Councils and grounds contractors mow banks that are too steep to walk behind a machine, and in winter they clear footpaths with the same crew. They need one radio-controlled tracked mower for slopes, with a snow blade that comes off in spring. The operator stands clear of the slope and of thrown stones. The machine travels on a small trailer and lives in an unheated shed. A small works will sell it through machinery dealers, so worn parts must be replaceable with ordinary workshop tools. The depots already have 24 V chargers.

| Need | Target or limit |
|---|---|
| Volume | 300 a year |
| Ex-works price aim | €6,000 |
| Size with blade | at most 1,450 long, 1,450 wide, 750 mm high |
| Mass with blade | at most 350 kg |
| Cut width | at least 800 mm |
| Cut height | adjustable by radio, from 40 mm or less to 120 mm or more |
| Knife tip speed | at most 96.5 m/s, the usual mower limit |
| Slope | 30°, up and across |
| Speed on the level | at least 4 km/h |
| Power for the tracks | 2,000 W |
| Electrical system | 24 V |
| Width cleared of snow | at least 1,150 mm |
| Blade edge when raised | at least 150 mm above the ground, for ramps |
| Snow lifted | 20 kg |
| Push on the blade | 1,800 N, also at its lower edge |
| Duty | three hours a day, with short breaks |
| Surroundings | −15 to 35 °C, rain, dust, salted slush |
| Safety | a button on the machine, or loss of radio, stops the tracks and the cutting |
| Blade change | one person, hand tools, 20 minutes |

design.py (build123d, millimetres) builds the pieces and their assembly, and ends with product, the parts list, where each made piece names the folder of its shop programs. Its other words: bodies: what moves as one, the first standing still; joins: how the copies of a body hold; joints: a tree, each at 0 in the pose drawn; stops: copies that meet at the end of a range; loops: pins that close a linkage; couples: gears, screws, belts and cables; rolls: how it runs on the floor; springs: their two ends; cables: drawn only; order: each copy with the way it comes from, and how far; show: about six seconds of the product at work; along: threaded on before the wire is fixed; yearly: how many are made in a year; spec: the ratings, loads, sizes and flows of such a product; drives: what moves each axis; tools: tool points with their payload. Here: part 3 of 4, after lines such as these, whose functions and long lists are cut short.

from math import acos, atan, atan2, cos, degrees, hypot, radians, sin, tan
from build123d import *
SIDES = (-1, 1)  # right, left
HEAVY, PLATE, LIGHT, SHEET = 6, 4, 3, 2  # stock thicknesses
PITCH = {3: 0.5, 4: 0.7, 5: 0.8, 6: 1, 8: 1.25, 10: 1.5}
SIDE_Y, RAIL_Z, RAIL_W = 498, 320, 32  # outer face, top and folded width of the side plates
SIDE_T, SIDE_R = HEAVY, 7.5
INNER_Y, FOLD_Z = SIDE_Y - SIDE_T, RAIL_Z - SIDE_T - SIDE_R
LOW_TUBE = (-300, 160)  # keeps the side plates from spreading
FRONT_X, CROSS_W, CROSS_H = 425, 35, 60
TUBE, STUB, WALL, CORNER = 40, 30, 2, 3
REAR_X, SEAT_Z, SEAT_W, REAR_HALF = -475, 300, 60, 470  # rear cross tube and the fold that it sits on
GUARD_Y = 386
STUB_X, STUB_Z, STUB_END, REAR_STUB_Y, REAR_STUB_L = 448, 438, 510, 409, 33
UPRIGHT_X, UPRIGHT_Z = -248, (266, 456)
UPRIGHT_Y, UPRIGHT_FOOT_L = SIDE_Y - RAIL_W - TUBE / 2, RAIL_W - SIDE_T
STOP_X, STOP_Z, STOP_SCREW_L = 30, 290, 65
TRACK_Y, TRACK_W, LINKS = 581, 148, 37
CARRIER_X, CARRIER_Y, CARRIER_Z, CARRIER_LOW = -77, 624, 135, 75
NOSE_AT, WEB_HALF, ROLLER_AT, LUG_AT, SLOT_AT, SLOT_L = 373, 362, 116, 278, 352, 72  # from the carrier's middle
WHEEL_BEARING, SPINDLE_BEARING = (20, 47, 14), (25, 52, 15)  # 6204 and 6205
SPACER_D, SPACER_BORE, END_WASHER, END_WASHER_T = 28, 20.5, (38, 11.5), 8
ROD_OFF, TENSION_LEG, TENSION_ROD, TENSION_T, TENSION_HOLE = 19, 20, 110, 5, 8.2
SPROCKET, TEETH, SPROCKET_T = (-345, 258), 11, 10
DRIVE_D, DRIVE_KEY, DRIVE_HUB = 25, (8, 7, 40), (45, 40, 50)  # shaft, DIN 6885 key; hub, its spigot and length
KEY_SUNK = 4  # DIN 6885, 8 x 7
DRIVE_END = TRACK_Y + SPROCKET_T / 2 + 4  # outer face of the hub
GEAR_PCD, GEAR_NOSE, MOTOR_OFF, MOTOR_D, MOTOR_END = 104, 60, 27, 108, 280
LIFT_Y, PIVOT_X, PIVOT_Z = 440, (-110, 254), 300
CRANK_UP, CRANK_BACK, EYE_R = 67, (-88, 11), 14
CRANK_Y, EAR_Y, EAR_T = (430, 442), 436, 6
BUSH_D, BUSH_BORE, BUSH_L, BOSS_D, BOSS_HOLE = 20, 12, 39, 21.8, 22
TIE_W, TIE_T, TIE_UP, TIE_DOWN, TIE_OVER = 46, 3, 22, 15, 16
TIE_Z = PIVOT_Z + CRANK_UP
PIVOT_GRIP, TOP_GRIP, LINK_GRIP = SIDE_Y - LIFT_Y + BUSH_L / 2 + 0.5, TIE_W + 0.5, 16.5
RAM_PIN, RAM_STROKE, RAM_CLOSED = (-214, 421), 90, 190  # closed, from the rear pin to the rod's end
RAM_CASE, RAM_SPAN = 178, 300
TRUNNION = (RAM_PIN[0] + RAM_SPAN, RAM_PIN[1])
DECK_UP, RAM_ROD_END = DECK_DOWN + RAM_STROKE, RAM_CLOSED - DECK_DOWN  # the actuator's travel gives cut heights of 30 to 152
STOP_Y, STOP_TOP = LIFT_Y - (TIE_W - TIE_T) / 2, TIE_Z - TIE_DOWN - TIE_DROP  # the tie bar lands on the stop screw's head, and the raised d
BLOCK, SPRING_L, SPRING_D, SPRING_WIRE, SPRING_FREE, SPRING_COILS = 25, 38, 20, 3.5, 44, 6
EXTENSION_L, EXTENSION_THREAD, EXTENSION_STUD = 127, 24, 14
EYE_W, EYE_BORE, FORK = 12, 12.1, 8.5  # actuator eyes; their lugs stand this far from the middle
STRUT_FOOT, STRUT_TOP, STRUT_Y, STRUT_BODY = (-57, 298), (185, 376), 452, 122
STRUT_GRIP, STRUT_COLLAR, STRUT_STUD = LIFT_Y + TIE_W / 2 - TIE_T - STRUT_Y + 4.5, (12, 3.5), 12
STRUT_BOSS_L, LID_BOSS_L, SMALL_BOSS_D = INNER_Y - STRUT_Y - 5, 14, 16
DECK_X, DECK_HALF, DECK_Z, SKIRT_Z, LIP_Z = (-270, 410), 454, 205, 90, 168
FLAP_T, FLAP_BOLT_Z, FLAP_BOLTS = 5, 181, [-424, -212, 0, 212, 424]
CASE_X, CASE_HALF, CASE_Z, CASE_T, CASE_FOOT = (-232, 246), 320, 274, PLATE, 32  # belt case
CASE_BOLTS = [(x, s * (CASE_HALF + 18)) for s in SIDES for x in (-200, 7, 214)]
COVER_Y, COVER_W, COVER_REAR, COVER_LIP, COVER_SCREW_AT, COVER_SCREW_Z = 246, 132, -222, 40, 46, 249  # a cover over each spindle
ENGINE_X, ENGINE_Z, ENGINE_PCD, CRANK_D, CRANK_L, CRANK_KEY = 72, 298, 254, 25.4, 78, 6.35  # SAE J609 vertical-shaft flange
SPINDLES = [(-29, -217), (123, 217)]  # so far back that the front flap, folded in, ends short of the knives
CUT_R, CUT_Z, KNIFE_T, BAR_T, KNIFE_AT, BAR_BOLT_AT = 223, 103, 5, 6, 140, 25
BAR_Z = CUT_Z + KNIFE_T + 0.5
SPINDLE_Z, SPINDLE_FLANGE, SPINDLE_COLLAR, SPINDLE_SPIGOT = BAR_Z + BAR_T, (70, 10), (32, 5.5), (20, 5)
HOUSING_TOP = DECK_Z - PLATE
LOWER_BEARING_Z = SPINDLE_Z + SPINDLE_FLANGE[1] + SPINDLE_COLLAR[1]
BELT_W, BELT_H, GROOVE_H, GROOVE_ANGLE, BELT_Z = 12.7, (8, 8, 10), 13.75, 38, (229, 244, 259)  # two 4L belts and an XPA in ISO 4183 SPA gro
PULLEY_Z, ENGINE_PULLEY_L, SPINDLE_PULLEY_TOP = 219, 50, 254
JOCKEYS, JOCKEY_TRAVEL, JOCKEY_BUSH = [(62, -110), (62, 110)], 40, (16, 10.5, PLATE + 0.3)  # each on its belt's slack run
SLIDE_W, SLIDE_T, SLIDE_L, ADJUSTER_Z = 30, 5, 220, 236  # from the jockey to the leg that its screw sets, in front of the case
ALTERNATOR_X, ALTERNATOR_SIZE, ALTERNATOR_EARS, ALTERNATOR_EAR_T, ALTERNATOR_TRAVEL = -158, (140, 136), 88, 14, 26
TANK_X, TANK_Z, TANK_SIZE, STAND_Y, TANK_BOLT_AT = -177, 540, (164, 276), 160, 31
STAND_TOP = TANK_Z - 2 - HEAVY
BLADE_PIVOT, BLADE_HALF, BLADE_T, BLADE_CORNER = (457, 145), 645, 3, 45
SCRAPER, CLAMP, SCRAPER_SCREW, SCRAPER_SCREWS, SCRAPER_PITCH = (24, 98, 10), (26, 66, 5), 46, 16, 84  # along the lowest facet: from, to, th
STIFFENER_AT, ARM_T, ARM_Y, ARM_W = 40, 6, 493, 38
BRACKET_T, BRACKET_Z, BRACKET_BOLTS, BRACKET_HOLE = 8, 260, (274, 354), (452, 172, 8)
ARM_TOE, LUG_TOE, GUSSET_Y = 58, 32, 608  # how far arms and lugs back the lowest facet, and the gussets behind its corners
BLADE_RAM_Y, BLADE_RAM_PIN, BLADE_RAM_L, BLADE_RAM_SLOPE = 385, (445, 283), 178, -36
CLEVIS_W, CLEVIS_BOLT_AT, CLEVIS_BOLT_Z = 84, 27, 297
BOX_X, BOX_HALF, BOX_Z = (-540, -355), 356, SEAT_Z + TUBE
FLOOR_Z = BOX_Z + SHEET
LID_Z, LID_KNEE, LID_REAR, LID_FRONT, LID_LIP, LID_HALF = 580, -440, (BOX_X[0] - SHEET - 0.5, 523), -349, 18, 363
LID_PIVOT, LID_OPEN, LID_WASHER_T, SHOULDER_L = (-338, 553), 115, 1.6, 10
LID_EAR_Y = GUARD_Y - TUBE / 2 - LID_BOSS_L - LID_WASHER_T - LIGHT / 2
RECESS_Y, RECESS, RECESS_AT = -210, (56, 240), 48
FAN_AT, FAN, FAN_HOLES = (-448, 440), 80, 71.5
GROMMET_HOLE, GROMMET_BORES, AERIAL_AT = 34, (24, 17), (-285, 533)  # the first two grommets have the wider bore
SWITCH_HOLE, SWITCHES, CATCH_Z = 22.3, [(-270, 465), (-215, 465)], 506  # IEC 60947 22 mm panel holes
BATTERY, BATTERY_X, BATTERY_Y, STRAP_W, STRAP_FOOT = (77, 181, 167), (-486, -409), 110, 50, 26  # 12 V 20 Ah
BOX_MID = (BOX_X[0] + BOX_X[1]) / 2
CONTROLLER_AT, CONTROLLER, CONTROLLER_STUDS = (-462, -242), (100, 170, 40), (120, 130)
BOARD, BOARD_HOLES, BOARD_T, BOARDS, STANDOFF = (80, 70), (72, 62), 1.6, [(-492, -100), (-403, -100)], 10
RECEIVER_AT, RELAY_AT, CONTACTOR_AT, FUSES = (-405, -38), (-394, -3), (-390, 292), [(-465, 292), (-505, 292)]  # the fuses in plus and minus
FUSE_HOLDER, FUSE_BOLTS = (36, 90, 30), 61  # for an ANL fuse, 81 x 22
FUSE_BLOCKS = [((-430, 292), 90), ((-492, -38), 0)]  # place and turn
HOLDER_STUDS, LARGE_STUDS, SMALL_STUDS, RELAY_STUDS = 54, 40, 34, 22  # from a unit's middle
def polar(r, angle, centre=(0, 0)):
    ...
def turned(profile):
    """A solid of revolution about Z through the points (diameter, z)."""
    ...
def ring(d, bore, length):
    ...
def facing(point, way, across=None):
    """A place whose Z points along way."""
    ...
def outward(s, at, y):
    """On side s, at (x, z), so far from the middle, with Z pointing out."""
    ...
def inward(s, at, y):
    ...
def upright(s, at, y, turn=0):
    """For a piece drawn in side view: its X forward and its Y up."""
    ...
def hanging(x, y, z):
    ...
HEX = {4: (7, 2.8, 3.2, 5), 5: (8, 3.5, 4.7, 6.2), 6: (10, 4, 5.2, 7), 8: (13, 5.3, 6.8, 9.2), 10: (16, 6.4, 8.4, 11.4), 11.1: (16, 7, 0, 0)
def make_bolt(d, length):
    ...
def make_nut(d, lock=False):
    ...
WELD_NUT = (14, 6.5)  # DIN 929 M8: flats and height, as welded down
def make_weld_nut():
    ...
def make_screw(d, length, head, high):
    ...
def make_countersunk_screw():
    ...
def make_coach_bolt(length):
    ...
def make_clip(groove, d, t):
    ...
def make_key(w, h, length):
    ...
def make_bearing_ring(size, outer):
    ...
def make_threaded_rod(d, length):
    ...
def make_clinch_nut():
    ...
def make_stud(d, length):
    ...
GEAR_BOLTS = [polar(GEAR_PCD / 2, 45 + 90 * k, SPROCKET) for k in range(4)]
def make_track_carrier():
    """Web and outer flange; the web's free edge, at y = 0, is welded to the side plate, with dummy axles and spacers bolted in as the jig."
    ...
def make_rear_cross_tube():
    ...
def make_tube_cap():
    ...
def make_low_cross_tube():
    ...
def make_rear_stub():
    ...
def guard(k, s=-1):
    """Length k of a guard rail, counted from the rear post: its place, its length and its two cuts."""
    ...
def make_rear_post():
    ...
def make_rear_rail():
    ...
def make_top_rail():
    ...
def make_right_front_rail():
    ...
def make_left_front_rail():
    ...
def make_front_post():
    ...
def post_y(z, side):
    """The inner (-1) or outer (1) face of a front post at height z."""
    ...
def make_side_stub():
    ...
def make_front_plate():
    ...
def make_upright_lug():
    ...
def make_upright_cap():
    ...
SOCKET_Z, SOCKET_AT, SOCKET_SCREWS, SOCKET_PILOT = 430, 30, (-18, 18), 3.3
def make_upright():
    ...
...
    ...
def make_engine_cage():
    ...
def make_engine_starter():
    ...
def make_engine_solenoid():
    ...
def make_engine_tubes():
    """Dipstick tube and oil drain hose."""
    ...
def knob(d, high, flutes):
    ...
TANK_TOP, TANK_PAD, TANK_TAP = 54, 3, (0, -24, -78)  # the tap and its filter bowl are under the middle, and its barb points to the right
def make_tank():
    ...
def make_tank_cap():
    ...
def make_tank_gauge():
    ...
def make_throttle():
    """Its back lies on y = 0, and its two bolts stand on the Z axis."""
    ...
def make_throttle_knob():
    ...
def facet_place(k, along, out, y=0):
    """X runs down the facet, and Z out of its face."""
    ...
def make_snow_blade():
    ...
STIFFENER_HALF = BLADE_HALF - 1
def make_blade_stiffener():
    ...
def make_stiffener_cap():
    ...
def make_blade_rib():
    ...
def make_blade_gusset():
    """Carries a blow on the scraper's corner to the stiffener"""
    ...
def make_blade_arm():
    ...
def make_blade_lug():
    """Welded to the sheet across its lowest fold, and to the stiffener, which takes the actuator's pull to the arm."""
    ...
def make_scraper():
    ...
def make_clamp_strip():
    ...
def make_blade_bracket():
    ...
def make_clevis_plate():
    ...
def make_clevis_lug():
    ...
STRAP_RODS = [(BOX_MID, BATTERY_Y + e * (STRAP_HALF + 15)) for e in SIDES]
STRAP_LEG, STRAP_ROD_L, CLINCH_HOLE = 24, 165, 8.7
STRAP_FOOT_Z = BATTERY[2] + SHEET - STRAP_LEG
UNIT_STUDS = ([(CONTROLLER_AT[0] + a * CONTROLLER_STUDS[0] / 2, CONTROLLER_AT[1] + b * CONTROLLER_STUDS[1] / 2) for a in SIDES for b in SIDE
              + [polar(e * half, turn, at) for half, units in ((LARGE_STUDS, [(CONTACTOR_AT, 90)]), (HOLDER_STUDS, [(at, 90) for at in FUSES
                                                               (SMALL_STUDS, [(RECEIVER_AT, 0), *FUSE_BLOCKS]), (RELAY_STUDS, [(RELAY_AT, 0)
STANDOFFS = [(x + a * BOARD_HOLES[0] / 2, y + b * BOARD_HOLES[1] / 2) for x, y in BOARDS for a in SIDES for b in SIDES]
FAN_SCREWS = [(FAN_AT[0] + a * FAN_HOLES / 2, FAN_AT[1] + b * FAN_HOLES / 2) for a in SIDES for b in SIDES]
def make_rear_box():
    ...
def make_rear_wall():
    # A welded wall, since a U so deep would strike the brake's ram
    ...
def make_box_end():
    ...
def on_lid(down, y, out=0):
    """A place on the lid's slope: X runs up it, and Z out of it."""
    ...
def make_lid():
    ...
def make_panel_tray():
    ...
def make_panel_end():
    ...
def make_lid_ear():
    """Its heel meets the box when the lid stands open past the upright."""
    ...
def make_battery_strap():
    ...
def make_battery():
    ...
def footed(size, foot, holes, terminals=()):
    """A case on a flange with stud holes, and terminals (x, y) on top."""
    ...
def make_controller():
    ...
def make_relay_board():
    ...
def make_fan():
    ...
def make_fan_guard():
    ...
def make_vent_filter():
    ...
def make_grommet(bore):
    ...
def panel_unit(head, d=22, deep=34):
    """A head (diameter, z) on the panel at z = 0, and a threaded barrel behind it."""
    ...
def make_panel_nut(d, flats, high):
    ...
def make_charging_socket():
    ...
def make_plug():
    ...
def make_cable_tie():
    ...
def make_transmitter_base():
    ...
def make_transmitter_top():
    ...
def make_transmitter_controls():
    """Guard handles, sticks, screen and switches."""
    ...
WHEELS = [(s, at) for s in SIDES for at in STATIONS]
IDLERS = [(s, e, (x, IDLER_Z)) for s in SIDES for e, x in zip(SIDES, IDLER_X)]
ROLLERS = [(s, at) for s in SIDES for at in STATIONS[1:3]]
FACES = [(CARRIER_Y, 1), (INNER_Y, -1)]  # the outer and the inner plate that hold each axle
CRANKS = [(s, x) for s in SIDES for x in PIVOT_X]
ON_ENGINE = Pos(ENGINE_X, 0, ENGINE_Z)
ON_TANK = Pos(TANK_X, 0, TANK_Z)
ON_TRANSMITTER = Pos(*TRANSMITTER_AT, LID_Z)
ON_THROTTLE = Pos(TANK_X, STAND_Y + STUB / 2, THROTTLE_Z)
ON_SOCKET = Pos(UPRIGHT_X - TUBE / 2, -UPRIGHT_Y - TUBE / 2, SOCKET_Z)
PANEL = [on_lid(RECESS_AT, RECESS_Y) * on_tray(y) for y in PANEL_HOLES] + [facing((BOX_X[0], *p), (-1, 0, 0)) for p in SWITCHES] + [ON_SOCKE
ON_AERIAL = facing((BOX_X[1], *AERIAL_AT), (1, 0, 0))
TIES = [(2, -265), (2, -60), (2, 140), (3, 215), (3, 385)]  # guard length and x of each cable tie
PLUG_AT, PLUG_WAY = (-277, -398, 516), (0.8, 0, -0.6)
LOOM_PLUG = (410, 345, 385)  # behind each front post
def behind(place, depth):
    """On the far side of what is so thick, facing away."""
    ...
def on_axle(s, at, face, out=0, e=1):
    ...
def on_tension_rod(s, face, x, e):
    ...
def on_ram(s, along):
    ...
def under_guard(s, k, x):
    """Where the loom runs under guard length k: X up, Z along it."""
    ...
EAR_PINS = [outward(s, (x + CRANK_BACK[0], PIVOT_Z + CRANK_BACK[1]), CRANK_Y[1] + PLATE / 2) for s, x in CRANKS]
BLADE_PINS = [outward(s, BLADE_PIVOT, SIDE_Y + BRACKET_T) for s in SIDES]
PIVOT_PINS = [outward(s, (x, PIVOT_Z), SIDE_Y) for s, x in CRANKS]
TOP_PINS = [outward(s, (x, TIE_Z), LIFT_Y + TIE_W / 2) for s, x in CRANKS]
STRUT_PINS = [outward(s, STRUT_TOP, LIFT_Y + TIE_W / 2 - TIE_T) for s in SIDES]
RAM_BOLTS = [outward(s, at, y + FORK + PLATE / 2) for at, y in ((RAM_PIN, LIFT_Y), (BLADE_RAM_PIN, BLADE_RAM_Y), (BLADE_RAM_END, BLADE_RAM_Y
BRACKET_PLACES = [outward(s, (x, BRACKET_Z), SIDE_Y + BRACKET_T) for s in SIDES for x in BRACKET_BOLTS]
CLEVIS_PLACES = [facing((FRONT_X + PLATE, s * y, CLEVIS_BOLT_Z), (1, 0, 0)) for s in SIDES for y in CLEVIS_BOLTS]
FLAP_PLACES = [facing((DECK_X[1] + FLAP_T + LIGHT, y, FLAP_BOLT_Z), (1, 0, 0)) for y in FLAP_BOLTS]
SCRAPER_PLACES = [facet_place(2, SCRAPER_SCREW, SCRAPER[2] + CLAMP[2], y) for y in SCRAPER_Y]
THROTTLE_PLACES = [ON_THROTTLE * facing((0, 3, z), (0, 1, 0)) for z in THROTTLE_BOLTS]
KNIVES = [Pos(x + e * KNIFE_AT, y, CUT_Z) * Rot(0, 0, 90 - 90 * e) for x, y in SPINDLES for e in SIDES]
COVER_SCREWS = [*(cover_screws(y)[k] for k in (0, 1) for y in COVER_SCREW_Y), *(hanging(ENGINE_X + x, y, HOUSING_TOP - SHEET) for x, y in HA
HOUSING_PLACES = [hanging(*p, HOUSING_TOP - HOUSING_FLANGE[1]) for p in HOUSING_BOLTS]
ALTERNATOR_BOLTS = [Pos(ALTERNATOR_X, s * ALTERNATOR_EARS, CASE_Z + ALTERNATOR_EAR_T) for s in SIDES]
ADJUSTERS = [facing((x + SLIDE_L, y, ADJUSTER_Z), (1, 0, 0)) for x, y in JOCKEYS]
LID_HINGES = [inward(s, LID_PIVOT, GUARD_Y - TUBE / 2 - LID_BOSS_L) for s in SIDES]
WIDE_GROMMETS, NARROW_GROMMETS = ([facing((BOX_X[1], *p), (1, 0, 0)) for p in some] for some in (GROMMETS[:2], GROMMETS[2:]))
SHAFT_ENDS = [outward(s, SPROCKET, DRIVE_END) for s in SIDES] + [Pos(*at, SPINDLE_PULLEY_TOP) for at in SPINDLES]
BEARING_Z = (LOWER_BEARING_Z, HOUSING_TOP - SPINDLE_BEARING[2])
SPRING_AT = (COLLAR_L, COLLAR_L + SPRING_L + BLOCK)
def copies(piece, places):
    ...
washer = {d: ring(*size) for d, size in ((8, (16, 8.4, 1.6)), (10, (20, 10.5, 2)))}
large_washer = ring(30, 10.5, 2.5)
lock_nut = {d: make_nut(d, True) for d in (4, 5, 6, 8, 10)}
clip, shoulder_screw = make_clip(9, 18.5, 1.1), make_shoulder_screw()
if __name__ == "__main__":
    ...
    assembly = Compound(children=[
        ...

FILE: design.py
        Pos(REAR_X, -REAR_HALF, SEAT_Z + TUBE / 2) * Rot(0, 0, 90) * make_rear_cross_tube(),  # Rear cross tube-1
        *copies(make_tube_cap(), [outward(s, (REAR_X, SEAT_Z + TUBE / 2), REAR_HALF - SHEET / 2) for s in SIDES]),  # Tube cap
        Pos(LOW_TUBE[0], -INNER_Y, LOW_TUBE[1]) * Rot(0, 0, 90) * make_low_cross_tube(),  # Low cross tube-1
        *copies(make_track_carrier(), [Pos(CARRIER_X, s * SIDE_Y, 0) * Rot(0, 0, 90 - 90 * s) for s in SIDES]),  # Track carrier
        *copies(make_rear_post(), [guard(0, s)[0] for s in SIDES]),  # Rear post
        *copies(make_rear_rail(), [guard(1, s)[0] for s in SIDES]),  # Rear rail
        *copies(make_top_rail(), [guard(2, s)[0] for s in SIDES]),  # Top rail
        guard(3, -1)[0] * make_right_front_rail(),  # Right front rail-1
        guard(3, 1)[0] * make_left_front_rail(),  # Left front rail-1
        *copies(make_front_post(), [guard(4, s)[0] for s in SIDES]),  # Front post
        *copies(make_side_stub(), [Pos(STUB_X, s * post_y(STUB_Z, 1), STUB_Z) * Rot(0, 0, 90 * s) for s in SIDES]),  # Side stub
        *copies(make_rear_stub(), [Pos(REAR_X + TUBE / 2, s * REAR_STUB_Y, SEAT_Z + TUBE / 2 - 2) for s in SIDES]),  # Rear stub
        facing((FRONT_X, 0, 0), (1, 0, 0)) * make_front_plate(),  # Front plate-1
        *copies(make_upright(), [Pos(UPRIGHT_X, s * UPRIGHT_Y, UPRIGHT_Z[0]) * Rot(0, -90, 0) for s in SIDES]),  # Upright
        *copies(make_upright_foot(), [Pos(UPRIGHT_X, s * (SIDE_Y - RAIL_W), UPRIGHT_Z[0] + TUBE / 2) * Rot(0, 0, 90 * s) for s in SIDES]),  # Upright foot
        *copies(make_upright_lug(), [upright(s, RAM_PIN, LIFT_Y + e * FORK) for s in SIDES for e in SIDES]),  # Upright lug
        *copies(make_upright_cap(), [Pos(UPRIGHT_X, s * UPRIGHT_Y, UPRIGHT_Z[1]) for s in SIDES]),  # Upright cap
        *copies(make_pivot_boss(), [inward(s, (x, PIVOT_Z), SIDE_Y) for s, x in CRANKS]),  # Pivot boss
        *copies(make_strut_boss(), [outward(s, STRUT_FOOT, INNER_Y - STRUT_BOSS_L) for s in SIDES]),  # Strut boss
        *copies(make_lid_boss(), [inward(s, LID_PIVOT, GUARD_Y - TUBE / 2) for s in SIDES]),  # Lid boss
        *copies(make_stop_plate(), [Pos(STOP_X, s * STOP_Y, STOP_Z - HEAVY / 2) * Rot(0, 0, 90 - 90 * s) for s in SIDES]),  # Stop plate
        *copies(make_bolt(10, STOP_SCREW_L), [Pos(STOP_X, s * STOP_Y, STOP_TOP - HEX[10][1]) for s in SIDES]),  # Stop screw
        *copies(make_nut(10), [Pos(STOP_X, s * STOP_Y, STOP_Z) for s in SIDES]),  # Stop nut
        *copies(make_tension_lug(), [on_tension_rod(s, face, CARRIER_X + e * LUG_AT, e) for s, e, _ in IDLERS for face in FACES]),  # Tension lug

        *copies(make_track(), [upright(s, (0, 0), TRACK_Y) for s in SIDES]),  # Track
        *copies(make_idler(), [outward(s, at, TRACK_Y) for s, _, at in IDLERS]),  # Idler
        *copies(make_road_roller(), [outward(s, at, TRACK_Y) for s, at in ROLLERS]),  # Road roller
        *copies(make_bearing_ring(WHEEL_BEARING, False), [outward(s, at, TRACK_Y - k * WHEEL_BEARING[2]) for s, at in WHEELS for k in (1, 0)]),  # Wheel bearing inner
        *copies(make_bearing_ring(WHEEL_BEARING, True), [outward(s, at, TRACK_Y - k * WHEEL_BEARING[2]) for s, at in WHEELS for k in (1, 0)]),  # Wheel bearing outer
        *copies(make_circlip(), [outward(s, at, TRACK_Y + WHEEL_BEARING[2] + 0.05) for s, at in WHEELS]),  # Wheel circlip
        *copies(make_long_spacer(), [outward(s, at, SIDE_Y) for s, at in WHEELS]),  # Long spacer
        *copies(make_short_spacer(), [outward(s, at, TRACK_Y + WHEEL_BEARING[2]) for s, at in WHEELS]),  # Short spacer
        *copies(make_axle(), [outward(s, at, INNER_Y + 0.5) for s, at in WHEELS]),  # Axle
        *copies(large_washer, [on_axle(s, at, face) for s, at in ROLLERS for face in FACES]),  # Roller washer
        *copies(make_bolt(10, 20), [on_axle(s, at, face, 2.5) for s, at in ROLLERS for face in FACES]),  # Roller bolt
        *copies(make_tension_bracket(), [on_axle(s, at, face, 0, e) for s, e, at in IDLERS for face in FACES]),  # Tension bracket
        *copies(make_bolt(10, 20), [on_axle(s, at, face, TENSION_T) for s, _, at in IDLERS for face in FACES]),  # Idler bolt
        *copies(make_threaded_rod(8, TENSION_ROD), [on_tension_rod(s, face, at[0] - e * (TENSION_LEG - TENSION_T), e) for s, e, at in IDLERS for face in FACES]),  # Tension rod
        *copies(make_nut(8), [on_tension_rod(s, face, CARRIER_X + e * (LUG_AT + HEAVY / 2), e) for s, e, _ in IDLERS for face in FACES]),  # Tension nut
        *copies(make_nut(8), [behind(on_tension_rod(s, face, CARRIER_X + e * LUG_AT, e), HEAVY / 2) for s, e, _ in IDLERS for face in FACES]),  # Tension lock nut
        *copies(make_gearmotor(), [facing((SPROCKET[0], s * INNER_Y, SPROCKET[1]), (0, s, 0), (1, 0, 1)) for s in SIDES]),  # Gearmotor
        *copies(make_gearmotor_band(), [facing((SPROCKET[0], s * INNER_Y, SPROCKET[1]), (0, s, 0), (1, 0, 1)) for s in SIDES]),  # Gearmotor band
        *copies(make_gearmotor_shaft(), [outward(s, SPROCKET, INNER_Y) for s in SIDES]),  # Gearmotor shaft
        *copies(make_bolt(8, 20), [outward(s, p, SIDE_Y) for s in SIDES for p in GEAR_BOLTS]),  # Gearmotor bolt
        *copies(make_key(*DRIVE_KEY), [outward(s, SPROCKET, INNER_Y) * Pos(DRIVE_D / 2 - KEY_SUNK, 0, DRIVE_KEY_AT) for s in SIDES]),  # Sprocket key
        *copies(make_sprocket_hub(), [outward(s, SPROCKET, DRIVE_END) for s in SIDES]),  # Sprocket hub
        *copies(make_sprocket(), [upright(s, SPROCKET, TRACK_Y, sprocket_turn()) for s in SIDES]),  # Sprocket
        *copies(make_end_washer(), [*SHAFT_ENDS, hanging(ENGINE_X, 0, PULLEY_Z)]),  # End washer
        *copies(make_bolt(10, 30), [p * Pos(0, 0, END_WASHER_T) for p in SHAFT_ENDS]),  # End bolt

        *copies(make_crank_plate(), [upright(s, (x, PIVOT_Z), y) for s, x in CRANKS for y in CRANK_Y]),  # Crank plate
        *copies(make_crank_bush(), [outward(s, (x, z), LIFT_Y - BUSH_L / 2) for s, x in CRANKS for z in (PIVOT_Z, TIE_Z)]),  # Crank bush
        *copies(make_pivot_pin(), PIVOT_PINS),  # Pivot pin
        *copies(make_tie_pin(), TOP_PINS),  # Tie pin
        *copies(make_link_pin(), EAR_PINS + BLADE_PINS),  # Link pin
        *copies(clip, [behind(p, grip + 0.02) for pins, grip in ((PIVOT_PINS, PIVOT_GRIP), (TOP_PINS, TOP_GRIP), (EAR_PINS + BLADE_PINS, LINK_GRIP)) for p in pins]),  # Pin clip
        *copies(make_tie_bar(), [Pos(PIVOT_X[0], s * LIFT_Y, TIE_Z) for s in SIDES]),  # Tie bar
        *copies(make_trunnion_lug(), [upright(s, TRUNNION, LIFT_Y + e * (TRUNNION_OUT - PLATE / 2)) for s in SIDES for e in SIDES]),  # Trunnion lug
        *copies(make_trunnion_block(), [upright(s, TRUNNION, LIFT_Y) for s in SIDES]),  # Trunnion block
        *copies(make_trunnion_pin(), [outward(s, TRUNNION, LIFT_Y + TRUNNION_CROSS) for s in SIDES]),  # Trunnion pin
        *copies(make_actuator(RAM_CASE, 126), [upright(s, RAM_PIN, LIFT_Y) for s in SIDES]),  # Deck actuator
        *copies(make_deck_actuator_rod(), [upright(s, RAM_PIN, LIFT_Y) for s in SIDES]),  # Deck actuator rod
        *copies(make_rod_extension(), [on_ram(s, 0) for s in SIDES]),  # Rod extension
        *copies(make_rod_collar(), [on_ram(s, 0) for s in SIDES]),  # Rod collar
        *copies(make_rod_spring(), [on_ram(s, at) for s in SIDES for at in SPRING_AT]),  # Rod spring
        *copies(washer[10], [on_ram(s, SPRING_AT[1] + SPRING_L) for s in SIDES]),  # Spring washer
        *copies(lock_nut[10], [on_ram(s, SPRING_AT[1] + SPRING_L + 2) for s in SIDES]),  # Spring nut
        *copies(make_eye_sleeve(), [behind(p, PLATE) for p in RAM_BOLTS]),  # Eye sleeve
        *copies(make_bolt(8, 35), RAM_BOLTS),  # Actuator bolt
        *copies(lock_nut[8], [behind(p, 2 * FORK + PLATE) for p in RAM_BOLTS]),  # Actuator nut
        *copies(make_strut_body(), [upright(s, STRUT_FOOT, STRUT_Y, STRUT_SLOPE) for s in SIDES]),  # Gas strut
        *copies(make_strut_rod(), [upright(s, STRUT_FOOT, STRUT_Y, STRUT_SLOPE) for s in SIDES]),  # Gas strut rod
        *copies(make_strut_pin(), STRUT_PINS),  # Strut pin
        *copies(lock_nut[6], [p * Pos(0, 0, TIE_T) for p in STRUT_PINS]),  # Strut nut
        *copies(make_clip(6, 12, 0.7), [behind(p, STRUT_GRIP + 0.02) for p in STRUT_PINS]),  # Strut clip
        *copies(shoulder_screw, [inward(s, at, y - SHOULDER_L) for at, y in ((STRUT_FOOT, INNER_Y - STRUT_BOSS_L), (LID_PIVOT, GUARD_Y - TUBE / 2 - LID_BOSS_L)) for s in SIDES]),  # Shoulder screw

        Location() * make_deck(),  # Deck-1
        *copies(make_deck_ear(), [upright(s, (x + CRANK_BACK[0], PIVOT_Z + CRANK_BACK[1]), EAR_Y) for s, x in CRANKS]),  # Deck ear
        facing((DECK_X[1], 0, FLAP_BOLT_Z), (1, 0, 0), (0, 0, -1)) * make_front_flap(),  # Front flap-1
        facing((DECK_X[1] + FLAP_T, 0, FLAP_BOLT_Z), (1, 0, 0), (0, 0, -1)) * make_flap_strip(),  # Flap strip-1
        *copies(make_bolt(6, 20), FLAP_PLACES),  # Flap bolt
        *copies(lock_nut[6], [behind(p, LIGHT + FLAP_T + PLATE) for p in FLAP_PLACES]),  # Flap nut
        Location() * make_belt_case(),  # Belt case-1
        *copies(make_bolt(8, 20), [Pos(*p, DECK_Z + CASE_T) for p in CASE_BOLTS]),  # Case bolt
        *copies(lock_nut[8], [hanging(*p, HOUSING_TOP) for p in CASE_BOLTS]),  # Case nut

        *copies(make_belt_cover(), [Pos(0, s * COVER_Y, 0) for s in SIDES]),  # Belt cover
        Pos(ENGINE_X, 0, HOUSING_TOP - SHEET / 2) * make_deck_hatch(),  # Deck hatch-1
        *copies(make_screw(6, 12, 10.5, 3.3), COVER_SCREWS),  # Cover screw
        *copies(make_clinch_nut(), [behind(p, SHEET + PLATE) for p in COVER_SCREWS]),  # Cover nut
        Location() * make_engine_pedestal(),  # Engine pedestal-1
        Pos(TANK_X, -STAND_Y, CASE_Z) * Rot(0, -90, 0) * make_tank_stand(),  # Tank stand-1
        Pos(TANK_X, STAND_Y, CASE_Z) * Rot(0, -90, 0) * make_throttle_stand(),  # Throttle stand-1
        *copies(make_stand_sleeve(), [behind(p, 3) for p in THROTTLE_PLACES]),  # Stand sleeve
        *copies(make_stand_plate(), [Pos(TANK_X, s * STAND_Y, STAND_TOP + HEAVY / 2) for s in SIDES]),  # Stand plate
        *copies(make_spindle_housing(), [Pos(*at, HOUSING_TOP) for at in SPINDLES]),  # Spindle housing
        *copies(make_weld_nut(), [Pos(*p, DECK_Z) for p in HOUSING_BOLTS]),  # Housing nut
        *copies(washer[8], HOUSING_PLACES),  # Housing washer
        *copies(make_bolt(8, 25), [p * Pos(0, 0, 1.6) for p in HOUSING_PLACES]),  # Housing bolt
        *copies(make_bearing_ring(SPINDLE_BEARING, False), [Pos(*at, z) for at in SPINDLES for z in BEARING_Z]),  # Spindle bearing inner
        *copies(make_bearing_ring(SPINDLE_BEARING, True), [Pos(*at, z) for at in SPINDLES for z in BEARING_Z]),  # Spindle bearing outer
        *copies(make_inner_sleeve(), [Pos(*at, LOWER_BEARING_Z + SPINDLE_BEARING[2]) for at in SPINDLES]),  # Inner sleeve
        *copies(make_outer_sleeve(), [Pos(*at, LOWER_BEARING_Z + SPINDLE_BEARING[2]) for at in SPINDLES]),  # Outer sleeve
        *copies(make_spindle(), [Pos(*at, SPINDLE_Z) for at in SPINDLES]),  # Spindle
        *copies(make_key(*SPINDLE_KEY), [Pos(x + SPINDLE_BEARING[0] / 2 - KEY_SUNK, y, SPINDLE_Z + SPINDLE_KEY_AT) for x, y in SPINDLES]),  # Spindle key
        *copies(make_pulley_spacer(), [Pos(*at, HOUSING_TOP) for at in SPINDLES]),  # Pulley spacer
        *copies(make_spindle_pulley(), [Pos(*at, PULLEY_HUB_Z) for at in SPINDLES]),  # Spindle pulley
        *copies(make_cutter_bar(), [Pos(*at, BAR_Z + BAR_T / 2) for at in SPINDLES]),  # Cutter bar
        *copies(make_bolt(10, 16), [hanging(x + e * BAR_BOLT_AT, y, BAR_Z) for x, y in SPINDLES for e in SIDES]),  # Bar bolt
        *copies(make_knife(), KNIVES),  # Knife
        *copies(make_knife_bush(), KNIVES),  # Knife bush
        *copies(large_washer, [behind(p, 0) for p in KNIVES]),  # Knife washer
        *copies(make_bolt(10, 30), [behind(p, 2.5) for p in KNIVES]),  # Knife bolt
        *copies(lock_nut[10], [p * Pos(0, 0, SPINDLE_Z - CUT_Z) for p in KNIVES]),  # Knife nut
        *copies(make_jockey_slide(), [Pos(*at, DECK_Z) for at in JOCKEYS]),  # Jockey slide
        *copies(make_jockey_hub(), [Pos(*at, JOCKEY_Z) for at in JOCKEYS]),  # Jockey hub
        *copies(make_jockey_pulley(), [Pos(*at, JOCKEY_Z) for at in JOCKEYS]),  # Jockey pulley
        *copies(make_bolt(10, 70), [Pos(*at, JOCKEY_Z + JOCKEY_TOP) for at in JOCKEYS]),  # Jockey bolt
        *copies(make_jockey_bush(), [hanging(*at, DECK_Z) for at in JOCKEYS]),  # Jockey bush
        *copies(large_washer, [hanging(*at, DECK_Z - JOCKEY_BUSH[2]) for at in JOCKEYS]),  # Jockey washer
        *copies(lock_nut[10], [hanging(*at, DECK_Z - JOCKEY_BUSH[2] - 2.5) for at in JOCKEYS]),  # Jockey nut
        *copies(make_bolt(8, 70), ADJUSTERS),  # Adjusting screw
        *copies(make_nut(8), [behind(p, SLIDE_T) for p in ADJUSTERS]),  # Adjusting nut
        *copies(make_weld_nut(), [facing((CASE_X[1] - CASE_T, y, ADJUSTER_Z), (-1, 0, 0)) for _, y in JOCKEYS]),  # Case weld nut
        Pos(0, 0, BELT_Z[0]) * make_belt(0),  # Right cutter belt-1
        Pos(0, 0, BELT_Z[1]) * make_belt(1),  # Left cutter belt-1
        Pos(0, 0, BELT_Z[2]) * make_belt(2),  # Alternator belt-1
        Pos(ALTERNATOR_X, 0, CASE_Z) * make_alternator(),  # Alternator-1
        Pos(ALTERNATOR_X, 0, CASE_Z) * make_alternator_rotor(),  # Alternator rotor-1
        *copies(washer[8], ALTERNATOR_BOLTS),  # Alternator washer
        *copies(make_coach_bolt(30), [behind(p, ALTERNATOR_EAR_T + CASE_T) for p in ALTERNATOR_BOLTS]),  # Alternator bolt
        *copies(lock_nut[8], [p * Pos(0, 0, 1.6) for p in ALTERNATOR_BOLTS]),  # Alternator nut
        ON_ENGINE * make_engine_block(),  # Engine block-1
        ON_ENGINE * make_engine_shaft(),  # Engine shaft-1
        ON_ENGINE * make_engine_cowl(),  # Engine cowl-1
        ON_ENGINE * make_engine_screen(),  # Engine fan screen-1
        ON_ENGINE * make_engine_valve_cover(),  # Engine valve cover-1
        ON_ENGINE * make_engine_air_cleaner(),  # Engine air cleaner-1
        ON_ENGINE * make_engine_muffler(),  # Engine muffler-1
        ON_ENGINE * make_engine_cage(),  # Engine muffler cage-1
        ON_ENGINE * make_engine_starter(),  # Engine starter-1
        ON_ENGINE * make_engine_starter_nose(),  # Engine starter nose-1
        ON_ENGINE * make_engine_fuel_pump(),  # Engine fuel pump-1
        ON_ENGINE * make_engine_solenoid(),  # Engine solenoid-1
        ON_ENGINE * make_engine_oil_filter(),  # Engine oil filter-1
        ON_ENGINE * make_engine_rectifier(),  # Engine rectifier-1
        ON_ENGINE * make_engine_plug_cap(),  # Engine plug cap-1
        ON_ENGINE * make_engine_tubes(),  # Engine oil tubes-1
        ON_ENGINE * Pos(*DIPSTICK_AT, 250) * knob(44, 18, 10),  # Engine dipstick-1
        ON_ENGINE * Pos(*DRAIN_AT, 296) * knob(25, 28, 6),  # Engine drain cap-1
        *copies(make_bolt(10, 20), [hanging(*p, ENGINE_Z - PLATE) for p in ENGINE_BOLTS]),  # Engine bolt
        ON_ENGINE * Pos(CRANK_KEY_FLOOR, 0, CRANK_KEY_AT) * make_key(*CRANK_KEY_SIZE),  # Engine key-1
        Pos(ENGINE_X, 0, PULLEY_Z) * make_engine_pulley(),  # Engine pulley-1
        hanging(ENGINE_X, 0, PULLEY_Z - END_WASHER_T) * make_bolt(11.1, 38.1),  # Crankshaft bolt-1
        ON_TANK * make_tank(),  # Fuel tank-1
        ON_TANK * Pos(0, 0, 62) * make_tank_cap(),  # Fuel cap-1
        ON_TANK * Pos(-4, -92, TANK_TOP + TANK_PAD) * make_tank_gauge(),  # Fuel gauge-1
        *copies(make_bolt(6, 25), [ON_TANK * Pos(e * TANK_BOLT_AT, s * STAND_Y, 0) for s in SIDES for e in SIDES]),  # Tank bolt
        ON_THROTTLE * make_throttle(),  # Throttle-1
        ON_THROTTLE * make_throttle_knob(),  # Throttle knob-1
        *copies(make_bolt(6, 45), THROTTLE_PLACES),  # Throttle bolt
        *copies(lock_nut[6], [behind(p, STUB + 3) for p in THROTTLE_PLACES]),  # Throttle nut

        Location() * make_snow_blade(),  # Snow blade-1
        facet_place(1, STIFFENER_AT, -BLADE_T - STUB / 2, -STIFFENER_HALF) * Rot(0, 0, 90) * make_blade_stiffener(),  # Blade stiffener-1
        *copies(make_stiffener_cap(), [facet_place(1, STIFFENER_AT, -BLADE_T - STUB / 2, s * (STIFFENER_HALF - SHEET / 2)) * Rot(90, 0, 0) for s in SIDES]),  # Stiffener cap
        *copies(make_blade_rib(), [upright(s, (0, 0), STIFFENER_HALF - PLATE / 2) for s in SIDES]),  # Blade rib
        *copies(make_blade_gusset(), [upright(s, (0, 0), GUSSET_Y) for s in SIDES]),  # Blade gusset
        *copies(make_blade_arm(), [upright(s, (0, 0), ARM_Y) for s in SIDES]),  # Blade arm
        *copies(make_blade_lug(), [upright(s, (0, 0), BLADE_RAM_Y + e * FORK) for s in SIDES for e in SIDES]),  # Blade lug
        facet_place(2, SCRAPER_SCREW, 0) * make_scraper(),  # Scraper-1
        facet_place(2, SCRAPER_SCREW, SCRAPER[2]) * make_clamp_strip(),  # Clamp strip-1
        *copies(make_countersunk_screw(), SCRAPER_PLACES),  # Scraper screw
        *copies(lock_nut[6], [behind(p, CLAMP[2] + SCRAPER[2] + BLADE_T) for p in SCRAPER_PLACES]),  # Scraper nut
        *copies(make_blade_bracket(), [upright(s, (0, 0), SIDE_Y + BRACKET_T / 2) for s in SIDES]),  # Blade bracket
        *copies(washer[8], BRACKET_PLACES),  # Bracket washer
        *copies(make_bolt(8, 30), [behind(p, BRACKET_T + SIDE_T) for p in BRACKET_PLACES]),  # Bracket bolt
        *copies(lock_nut[8], [p * Pos(0, 0, 1.6) for p in BRACKET_PLACES]),  # Bracket nut
        *copies(make_clevis_plate(), [facing((FRONT_X + PLATE / 2, s * BLADE_RAM_Y, CLEVIS_BOLT_Z), (1, 0, 0)) for s in SIDES]),  # Clevis plate
        *copies(make_clevis_lug(), [upright(s, BLADE_RAM_PIN, BLADE_RAM_Y + e * FORK) for s in SIDES for e in SIDES]),  # Clevis lug
        *copies(make_bolt(8, 50), CLEVIS_PLACES),  # Clevis bolt
        *copies(lock_nut[8], [behind(p, PLATE + CROSS_W) for p in CLEVIS_PLACES]),  # Clevis nut
        *copies(make_actuator(150, 112), [upright(s, BLADE_RAM_PIN, BLADE_RAM_Y, BLADE_RAM_SLOPE) for s in SIDES]),  # Blade actuator
        *copies(make_blade_actuator_rod(), [upright(s, BLADE_RAM_PIN, BLADE_RAM_Y, BLADE_RAM_SLOPE) for s in SIDES]),  # Blade actuator rod

        Location() * make_rear_box(),  # Rear box-1
        facing((BOX_X[0] + SHEET / 2, 0, 0), (1, 0, 0)) * make_rear_wall(),  # Rear wall-1
        *copies(make_box_end(), [upright(s, (0, 0), BOX_HALF + SHEET / 2) for s in SIDES]),  # Box end
        Location() * make_lid(),  # Lid-1
        *copies(make_lid_ear(), [upright(s, LID_PIVOT, LID_EAR_Y) for s in SIDES]),  # Lid ear
        *copies(washer[8], LID_HINGES),  # Friction washer
        *copies(ring(16, 8.2, SHOULDER_L - LID_WASHER_T - LIGHT), [p * Pos(0, 0, LID_WASHER_T + LIGHT) for p in LID_HINGES]),  # Hinge spring
        on_lid(RECESS_AT, RECESS_Y) * make_panel_tray(),  # Panel tray-1
        *copies(make_panel_end(), [on_lid(RECESS_AT, RECESS_Y + e * (RECESS[1] / 2 + 4 + SHEET / 2)) * Rot(90, 0, 0) for e in SIDES]),  # Panel end
        *copies(make_clinch_nut(), [facing((BOX_X[0] + SHEET, 0, CATCH_Z), (1, 0, 0)), *(hanging(*p, BOX_Z) for p in STRAP_RODS)]),  # Clinch nut
        *copies(make_threaded_rod(6, STRAP_ROD_L), [hanging(*p, BOX_Z - 6) for p in STRAP_RODS]),  # Battery rod
        *copies(lock_nut[6], [Pos(*p, FLOOR_Z + STRAP_FOOT_Z) for p in STRAP_RODS]),  # Battery nut
        facing((LID_REAR[0], 0, CATCH_Z), (-1, 0, 0)) * turned([(0, -12), (6, -12), (6, 0), (12, 0), (12, 10), (24, 10), (24, 15), (0, 15)]),  # Catch screw-1
        *copies(make_stud(5, 12), [Pos(*p, BOX_Z) for p in UNIT_STUDS]),  # Floor stud
        *copies(lock_nut[5], [Pos(*p, FLOOR_Z + 3) for p in UNIT_STUDS]),  # Stud nut
        *copies(ring(4.2, 3, STANDOFF), [Pos(*p, BOX_Z) for p in STANDOFFS]),  # Standoff
        *copies(make_relay_board(), [Pos(*at, BOX_Z + STANDOFF) for at in BOARDS]),  # Relay board
        *copies(make_screw(3, 6, 5.6, 2.4), [Pos(*p, BOX_Z + STANDOFF + BOARD_T) for p in STANDOFFS]),  # Board screw
        *copies(make_battery(), [Pos(x, BATTERY_Y, FLOOR_Z) * Rot(0, 0, turn) for x, turn in zip(BATTERY_X, (0, 180))]),  # Battery
        Pos(BOX_MID, BATTERY_Y, FLOOR_Z) * make_battery_strap(),  # Battery strap-1
        Pos(*CONTROLLER_AT, FLOOR_Z) * make_controller(),  # Drive controller-1
        Pos(*CONTACTOR_AT, FLOOR_Z) * footed((46, 56, 70), (40, 96), [(0, e * LARGE_STUDS) for e in SIDES], [(0, -16), (0, 16)]),  # Contactor-1
        *copies(footed(FUSE_HOLDER, (32, 122), [(0, e * HOLDER_STUDS) for e in SIDES], [(0, e * FUSE_BOLTS / 2) for e in SIDES]), [Pos(*at, FLOOR_Z) for at in FUSES]),  # Fuse holder
        *copies(footed((48, 26, 24), (82, 20), [(e * SMALL_STUDS, 0) for e in SIDES]), [Pos(*at, FLOOR_Z) * Rot(0, 0, turn) for at, turn in FUSE_BLOCKS]),  # Fuse block
        Pos(*RECEIVER_AT, FLOOR_Z) * footed((48, 30, 16), (82, 20), [(e * SMALL_STUDS, 0) for e in SIDES]),  # Receiver-1
        Pos(*RELAY_AT, FLOOR_Z) * footed((28, 28, 26), (56, 20), [(e * RELAY_STUDS, 0) for e in SIDES]),  # Start relay-1
        inward(-1, FAN_AT, BOX_HALF) * make_fan(),  # Fan-1
        outward(-1, FAN_AT, BOX_HALF + SHEET) * make_fan_guard(),  # Fan guard-1
        *copies(make_screw(4, 40, 8, 3.1), [outward(-1, p, BOX_HALF + SHEET + 1.6) for p in FAN_SCREWS]),  # Fan screw
        *copies(lock_nut[4], [inward(-1, p, BOX_HALF - 26) for p in FAN_SCREWS]),  # Fan nut
        *copies(make_vent_filter(), [inward(-1, FAN_AT, BOX_HALF - 25), inward(1, FAN_AT, BOX_HALF)]),  # Vent filter
        *copies(make_screw(4, 10, 8, 3.1), [outward(1, p, BOX_HALF + SHEET) for p in FAN_SCREWS]),  # Filter screw
        *copies(lock_nut[4], [inward(1, p, BOX_HALF - 1) for p in FAN_SCREWS]),  # Filter nut
        *copies(make_grommet(GROMMET_BORES[0]), WIDE_GROMMETS),  # Grommet
        *copies(make_grommet(GROMMET_BORES[1]), NARROW_GROMMETS),  # Loom grommet
        PANEL[0] * panel_unit([(29, 0), (29, 9), (27, 11), (0, 11)]),  # Voltmeter-1
        PANEL[1] * panel_unit([(28, 0), (26, 4), (19, 4), (19, 8), (0, 8)]),  # Start button-1
        PANEL[2] * panel_unit([(28, 0), (28, 4), (22, 10), (0, 12)]),  # Power lamp-1
        PANEL[3] * panel_unit([(29, 0), (29, 8), (20, 8), (20, 16), (40, 16), (40, 24), (30, 29), (0, 30)]),  # Stop button-1
        PANEL[4] * panel_unit([(29, 0), (27, 6), (16, 6), (16, 12), (0, 12)]),  # Key switch-1
        PANEL[5] * make_charging_socket(),  # Charging socket-1
        *copies(make_panel_nut(22, 27, 4), [behind(p, SHEET) for p in PANEL]),  # Panel nut
        ON_SOCKET * make_socket_bracket(),  # Socket bracket-1
        *copies(make_screw(4.2, 9.5, 8, 3.1), [ON_SOCKET * facing((-SHEET, TUBE / 2, z), (-1, 0, 0)) for z in SOCKET_SCREWS]),  # Socket screw
        ON_AERIAL * panel_unit([(10, 0), (10, 14), (8, 16), (8, 46), (10, 48), (10, 54), (0, 57)], 6, 18),  # Aerial-1
        behind(ON_AERIAL, SHEET) * make_panel_nut(6, 9, 2.5),  # Aerial nut-1
        facing(PLUG_AT, PLUG_WAY) * make_plug(),  # Charging plug-1
        *copies(make_plug(), [Pos(LOOM_PLUG[0], s * LOOM_PLUG[1], LOOM_PLUG[2]) for s in SIDES]),  # Blade plug
        *copies(make_cable_tie(), [under_guard(s, k, x) for s in SIDES for k, x in TIES]),  # Cable tie
        ON_TRANSMITTER * make_transmitter_base(),  # Transmitter base-1
        ON_TRANSMITTER * make_transmitter_top(),  # Transmitter top-1
        ON_TRANSMITTER * make_transmitter_controls(),  # Transmitter controls-1
    ])


RED, BLACK, ZINC, GOLD = "#e8261c paint", "#141416 paint", "zinc steel", "#c9a64e zinc steel"
STEEL = "mild steel S235"


def made(finish, material, *names):
    return {n: {"folder": n.lower().replace(" ", "_"), "material": material, "finish": finish} for n in names}


def standard(size, *names, finish=ZINC):
    return {n: {"bought": size, "finish": finish} for n in names}


def unit(what, parts):
    """A bought unit; each part is (finish, material, grams) or (finish, material, grams, threads)."""
    return {n: {"bought": what, **dict(zip(("finish", "material", "grams", "threads"), p))} for n, p in parts.items()}


def thread(d, start, end, male=False, pitch=None):
    return {"male": male, "d": d, "pitch": pitch or PITCH[d], "from": list(start), "to": list(end)}


def panel_part(name, what, finish, grams, d=22, pitch=1):
    return unit(what, {name: (finish, "PA6", grams, [thread(d, (0, 0, 0), (0, 0, -14), True, pitch)])})


DRIVE_TIP = DRIVE_SHOULDER + DRIVE_HUB[2] - 1
pieces = {
    **made(RED, STEEL, "Front cross tube", "Crush sleeve", "Right side plate", "Left side plate", "Rear cross tube", "Tube cap", "Low cross tube", "Track carrier", "Rear post", "Rear rail", "Top rail", "Right front rail", "Left front rail",
           "Front post", "Side stub", "Rear stub", "Front plate", "Upright", "Upright foot", "Upright lug", "Pivot boss", "Strut boss", "Lid boss", "Stop plate", "Tension lug",
           "Snow blade", "Blade stiffener", "Stiffener cap", "Blade rib", "Blade gusset", "Blade lug", "Rear box", "Rear wall", "Box end", "Lid", "Lid ear", "Panel tray", "Panel end"),
    **made(BLACK, STEEL, "Sprocket hub", "Crank plate", "Crank bush", "Tie bar", "Trunnion lug", "Deck", "Deck ear", "Flap strip", "Deck hatch", "Belt case", "Belt cover", "Engine pedestal",
           "Tank stand", "Throttle stand", "Stand sleeve", "Stand plate", "Clamp strip", "Blade bracket", "Clevis plate", "Clevis lug", "Socket bracket", "Battery strap"),
    **made(RED, "structural steel S355", "Blade arm"),
    **made(BLACK, "structural steel S355", "Sprocket"),
    **made("blackened steel", "structural steel S355", "Cutter bar"),
    **made(BLACK, "cast steel", "Idler", "Road roller"),
    **made(BLACK, "wear steel 450 HB", "Knife"),
    **made(GOLD, STEEL, "Tension bracket"),
    **made(ZINC, STEEL, "Long spacer", "Short spacer", "End washer", "Inner sleeve", "Outer sleeve", "Trunnion block", "Rod collar", "Pulley spacer", "Jockey slide"),
    **made(ZINC, "steel C45", "Axle", "Pivot pin", "Tie pin", "Link pin", "Strut pin", "Trunnion pin", "Rod extension", "Spindle", "Knife bush", "Jockey bush", "Eye sleeve"),
    **made("aluminium", "aluminium A356", "Spindle housing"),
    **made("blackened steel", "steel C45", "Spindle pulley", "Engine pulley"),
    **made(ZINC, "spring steel", "Rod spring"),
    **made("#4a4d52 rubber", "rubber NR", "Scraper", "Front flap"),
    **made("green", "FR4", "Relay board"),
    **standard(f"ISO4017 M10x{STOP_SCREW_L}", "Stop screw"), **standard("ISO4017 M10x20", "Roller bolt", "Idler bolt", "Engine bolt", finish=GOLD), **standard("ISO4017 M10x30", "End bolt", finish=GOLD),
    **standard("ISO4017 M10x16", "Bar bolt"), **standard("ISO4017 M10x30", "Knife bolt"), **standard("ISO4017 M10x70", "Jockey bolt"),
    **standard("ISO4017 M8x70", "Adjusting screw"), **standard("ISO4017 M8x25", "Housing bolt"), **standard("ISO4017 M8x20", "Gearmotor bolt", "Case bolt"), **standard("ISO4017 M8x30", "Bracket bolt", finish=GOLD),
    **standard("ISO4017 M8x35", "Actuator bolt", finish=GOLD), **standard("ISO4017 M8x50", "Clevis bolt", finish=GOLD),
    **standard("ISO4017 M6x20", "Flap bolt"), **standard("ISO4017 M6x25", "Tank bolt", finish=GOLD), **standard("ISO4017 M6x45", "Throttle bolt"),
    **standard("ISO10642 M6x25", "Scraper screw"), **standard("ISO7045 M3x6", "Board screw"), **standard("ISO7045 M4x40", "Fan screw"), **standard("TAPPING 4.2x9.5", "Socket screw"),
    **standard("ISO7380 M6x12", "Cover screw", finish="blackened steel"), **standard("ISO7045 M4x10", "Filter screw"),
    **standard(f"ROD M8x{TENSION_ROD}", "Tension rod", finish=GOLD),
    **standard("ISO4032 M10", "Stop nut"), **standard("ISO4032 M8", "Tension nut", "Tension lock nut", "Adjusting nut"),
    **unit("hexagon weld nut DIN 929 M8, unplated", dict.fromkeys(("Housing nut", "Case weld nut"), ("steel", STEEL, 6, [thread(8, (0, 0, 0), (0, 0, WELD_NUT[1]))]))),
    **standard("ISO7040 M10", "Spring nut", "Knife nut", "Jockey nut"), **standard("ISO7040 M8", "Actuator nut", "Case nut", "Bracket nut", "Clevis nut", "Alternator nut", finish=GOLD),
    **standard("ISO7040 M6", "Flap nut", "Throttle nut", "Scraper nut", "Battery nut", "Strut nut"), **standard("ISO7040 M5", "Stud nut"), **standard("ISO10511 M4", "Fan nut", "Filter nut"),
    **standard("ISO7089 M10", "Spring washer"), **standard("NYLON M8", "Friction washer", finish="white plastic"), **standard("ISO7089 M8", "Bracket washer", "Alternator washer", "Housing washer"),
    **standard("DIN6799 9", "Pin clip"), **standard("DIN6799 6", "Strut clip"),
    **standard(f"ROD M6x{STRAP_ROD_L}", "Battery rod"), **standard("CLINCH M6", "Clinch nut", "Cover nut"), **standard("STUD M5x12", "Floor stud"), **standard(f"STANDOFF M3x{STANDOFF}", "Standoff"),
    **unit("sealed ball bearing 6204-2RS", {"Wheel bearing inner": ("steel", "steel", 35), "Wheel bearing outer": ("steel", "steel", 75)}),
    **unit("sealed ball bearing 6205-2RS", {"Spindle bearing inner": ("steel", "steel", 42), "Spindle bearing outer": ("steel", "steel", 88)}),
    **unit("large washer ISO 7093, 10.5 x 30 x 2.5", {"Roller washer": (ZINC, "steel", 12)}),
    **unit("large washer DIN 9021, 10.5 x 30 x 2.5", {"Jockey washer": (ZINC, "steel", 12)}),
    **unit("stack of five disc springs DIN 2093 A 16 in series, 6.25 free, 670 N as fitted", {"Hinge spring": ("blackened steel", "spring steel", 5)}),
    **unit("hardened washer DIN 9021, 10.5 x 30 x 2.5", {"Knife washer": (ZINC, "steel", 12)}),
    "Wheel circlip": {"bought": "internal circlip DIN 472, 47 x 1.75", "finish": "blackened steel", "material": "spring steel", "grams": 7, "flexible": True},
    **unit("parallel key DIN 6885, 8 x 7 x 40", {"Sprocket key": ("steel", "steel", 17)}),
    **unit("parallel key DIN 6885, 8 x 7 x 32", {"Spindle key": ("steel", "steel", 13)}),
    **unit("square key 1/4 x 1 1/2 inch", {"Engine key": ("steel", "steel", 12)}),
    **unit("hexagon bolt 7/16-20 UNF x 1 1/2", {"Crankshaft bolt": (ZINC, "steel", 40, [thread(11.1, (0, 0, 0), (0, 0, -38.1), True, 1.27)])}),
    **unit("cup head square neck bolt ISO 8678, M8 x 30", {"Alternator bolt": (ZINC, "steel", 17, [thread(8, (0, 0, -3), (0, 0, -30), True)])}),
    **unit("shoulder screw ISO 7379, 8 x 10, M6", {"Shoulder screw": (ZINC, "steel", 11, [thread(6, (0, 0, -SHOULDER_L), (0, 0, -21), True)])}),
    **unit("knurled thumb screw DIN 464, M6 x 12", {"Catch screw": (ZINC, "steel", 28, [thread(6, (0, 0, 0), (0, 0, -12), True)])}),
    **unit("panel nut M22 x 1", {"Panel nut": (ZINC, "brass", 8, [thread(22, (0, 0, 0), (0, 0, 4), pitch=1)])}),
    **unit("panel nut M6 x 0.75", {"Aerial nut": ("brass", "brass", 1, [thread(6, (0, 0, 0), (0, 0, 2.5), pitch=0.75)])}),
    **unit("ribbed tube insert 40 x 40", {"Upright cap": ("black plastic", "LDPE", 9)}),
    **unit("rubber grommet 34 x 24 for 2 mm sheet", {"Grommet": ("black rubber", "rubber EPDM", 6)}),
    **unit("rubber grommet 34 x 17 for 2 mm sheet", {"Loom grommet": ("black rubber", "rubber EPDM", 8)}),
    **unit("cable tie 4 mm on a self-adhesive base", {"Cable tie": ("black plastic", "PA6", 1)}),
    **unit(f"rubber track belt {TRACK_W} wide, {LINKS} links, with steel cords and drive bars", {"Track": ("#3a3c40 rubber", "rubber NR", 9500)}),
    **unit("aramid V-belt 4L360, 1/2 x 36 inch", {"Right cutter belt": ("black rubber", "rubber CR", 95)}),
    **unit("aramid V-belt 4L350, 1/2 x 35 inch", {"Left cutter belt": ("black rubber", "rubber CR", 92)}),
    **unit("cogged narrow V-belt XPA 750", {"Alternator belt": ("black rubber", "rubber CR", 80)}),
    **unit("flat idler pulley 76 mm with sealed ball bearing", {"Jockey hub": (ZINC, "steel", 110), "Jockey pulley": (ZINC, "steel", 340)}),
    **unit("geared DC motor 24 V 1000 W 3000 rpm, 27:1, with spring-applied brake", {
        "Gearmotor": (BLACK, "steel", 11200, [thread(8, (*polar(GEAR_PCD / 2, a), 0), (*polar(GEAR_PCD / 2, a), -18)) for a in range(0, 360, 90)]),
        "Gearmotor band": ("aluminium", "aluminium", 15),
        "Gearmotor shaft": ("steel", "steel", 800, [thread(10, (0, 0, DRIVE_TIP), (0, 0, DRIVE_TIP - 24))])}),
    **unit(f"linear actuator 24 V 60 W, 2500 N, 8 mm/s, {RAM_STROKE} stroke, {RAM_CLOSED} closed, self-locking screw and limit switches", {
        "Deck actuator": ("aluminium", "aluminium", 1000), "Deck actuator rod": ("stainless steel", "stainless steel", 250, [thread(10, (RAM_ROD_END, 0, 0), (RAM_ROD_END - EXTENSION_STUD - 3, 0, 0))])}),
    **unit("linear actuator 24 V 40 W, 2500 N, 5000 N static, 6 mm/s, 65 stroke, self-locking screw and limit switches", {"Blade actuator": ("aluminium", "aluminium", 880), "Blade actuator rod": ("stainless steel", "stainless steel", 220)}),
    **unit("gas strut 15/6, 300 N, 100 stroke", {"Gas strut": (BLACK, "steel", 95), "Gas strut rod": ("blackened steel", "steel", 45)}),
    **unit("alternator 28 V 110 A with regulator and V-belt pulley", {"Alternator": ("#303236 paint", "aluminium", 6200), "Alternator rotor": ("steel", "steel", 750)}),
    **unit("petrol engine 608 cc, 12 kW at 3600 rpm, vertical shaft, 12 V starter motor, fuel pump", {
        "Engine block": ("#5c5e60 paint", "aluminium", 26500, [thread(10, (x - ENGINE_X, y, 0), (x - ENGINE_X, y, 22)) for x, y in ENGINE_BOLTS]),
        "Engine shaft": ("steel", "steel", 1500, [thread(11.1, (0, 0, -CRANK_L), (0, 0, CRANK_THREAD - CRANK_L), pitch=1.27)]),
        "Engine cowl": ("#34363a plastic", "PP", 1100), "Engine fan screen": ("#34363a plastic", "PP", 180), "Engine valve cover": ("#8c8e90 paint", "aluminium", 300),
        "Engine air cleaner": ("#2c2e32 plastic", "PP", 600), "Engine muffler": (BLACK, "steel", 1700), "Engine muffler cage": (BLACK, "steel", 200), "Engine starter": (BLACK, "steel", 1800),
        "Engine starter nose": ("aluminium", "aluminium", 320), "Engine fuel pump": ("aluminium", "aluminium", 140),
        "Engine oil filter": (BLACK, "steel", 220), "Engine rectifier": ("aluminium", "aluminium", 110), "Engine plug cap": ("black rubber", "rubber EPDM", 15),
        "Engine solenoid": (GOLD, "steel", 300), "Engine oil tubes": ("black rubber", "rubber NBR", 260), "Engine dipstick": ("#f0c81e plastic", "PA6", 40), "Engine drain cap": ("#f07820 plastic", "PA6", 20)}),
    **unit("generator fuel tank 5 litres, pressed steel, with cap, gauge, and a tap with a filter bowl", {"Fuel tank": (RED, "steel", 1500), "Fuel cap": ("#2c2e32 plastic", "PA6", 70), "Fuel gauge": ("black plastic", "PA6", 30)}),
    **unit("push-pull throttle control with friction lock", {"Throttle": (ZINC, "steel", 170), "Throttle knob": ("#2c2e32 plastic", "PP", 20)}),
    **unit("sealed lead-acid battery 12 V 20 Ah", {"Battery": ("black plastic", "ABS", 6000)}),
    **unit("twin H-bridge drive controller 24 V, 2 x 110 A peak, with brake, fan, start and 5 V outputs, a start input and an engine-stop relay", {"Drive controller": ("#c8c8c0 paint", "aluminium", 1300)}),
    **unit("DC contactor 24 V 250 A with coil diode", {"Contactor": ("black plastic", "PA6", 420)}),
    **unit("fuse holder with 200 A ANL fuse", {"Fuse holder": ("black plastic", "PA6", 170)}),
    **unit("relay, 24 V coil with diode, one 40 A make contact", {"Start relay": ("black plastic", "PA6", 40)}),
    **unit("fuse block, three separate ways with 10 A 32 V blade fuses, and a minus bar", {"Fuse block": ("black plastic", "PA6", 45)}),
    **unit("radio receiver 2.4 GHz, 6 channels, 5 V, with fail-safe", {"Receiver": ("black plastic", "ABS", 25)}),
    **unit("fan 80 x 25, 24 V 2 W", {"Fan": ("black plastic", "PBT", 80)}),
    **unit("wire fan guard 80", {"Fan guard": ("chrome", "steel", 16)}),
    **unit("gauze fan filter 80", {"Vent filter": ("blackened steel", "steel", 20)}),
    **unit("two-pole plug and socket, 20 A", {"Charging plug": ("white plastic", "PA6", 12)}),
    **unit("sealed two-pole plug and socket, 14 A", {"Blade plug": ("black plastic", "PA6", 14)}),
    **panel_part("Voltmeter", "panel voltmeter 22 mm, 6 to 60 V", "black plastic", 25), **panel_part("Start button", "push button 22 mm, 24 V 10 A", "green plastic", 30),
    **panel_part("Power lamp", "pilot lamp 22 mm, 24 V", "red plastic", 18), **panel_part("Stop button", "emergency stop button 22 mm, latching, 1 NC, 10 A", "red plastic", 55),
    **panel_part("Key switch", "key switch 22 mm, 24 V 10 A", "chrome", 50), **panel_part("Charging socket", "capped charging socket 22 mm, 24 V 10 A", "#f5b81c plastic", 25),
    **panel_part("Aerial", "bulkhead aerial 2.4 GHz", "black plastic", 9, 6, 0.75),
    **unit("radio transmitter 2.4 GHz, two sticks, with its cells", {"Transmitter base": ("#24262a plastic", "ABS", 420), "Transmitter top": ("#35c4d8 plastic", "ABS", 160), "Transmitter controls": ("#4a4c52 plastic", "ABS", 170)}),
}

def c(name, *numbers):
    return [f"{name}-{n}" for n in numbers]


def upto(name, last, first=1):
    return c(name, *range(first, last + 1))


def pair(name, k):
    """The two copies that belong to side, crank, wheel or spindle k."""
    return c(name, 2 * k - 1, 2 * k)


def put(names, way=None, travel=60, **more):
    return {"put": names, **({"from": list(way), "travel": travel} if way else {}), **more}


def group(name, *steps):
    return {"group": name, "steps": list(steps)}


def hinge(name, on, moves, at, axis=(0, 1, 0), **more):
    return {"name": name, "type": "hinge", "on": on, "moves": moves, "at": list(at), "axis": list(axis), **more}


def slide(name, on, moves, at, axis, **more):
    return {**hinge(name, on, moves, at, axis, **more), "type": "slide"}


def side_point(s, at, y):
    return [at[0], s * y, at[1]]


def sloping(slope):
    return [cos(radians(slope)), 0, sin(radians(slope))]


UP, DOWN, FORWARD, BACK, RIGHT, LEFT = (0, 0, 1), (0, 0, -1), (1, 0, 0), (-1, 0, 0), (0, -1, 0), (0, 1, 0)
HANDS = [(1, -1, "right"), (2, 1, "left")]
ENGINE = [f"{n}-1" for n in pieces if "petrol engine" in pieces[n].get("bought", "")]
STANDS = ["Tank stand-1", "Throttle stand-1"]
TANK = ["Fuel tank-1", "Fuel cap-1", "Fuel gauge-1"]
TRANSMITTER = ["Transmitter base-1", "Transmitter top-1", "Transmitter controls-1"]
BELTS = ["Right cutter belt-1", "Left cutter belt-1", "Alternator belt-1"]
PANEL_PARTS = ["Voltmeter-1", "Start button-1", "Power lamp-1"]
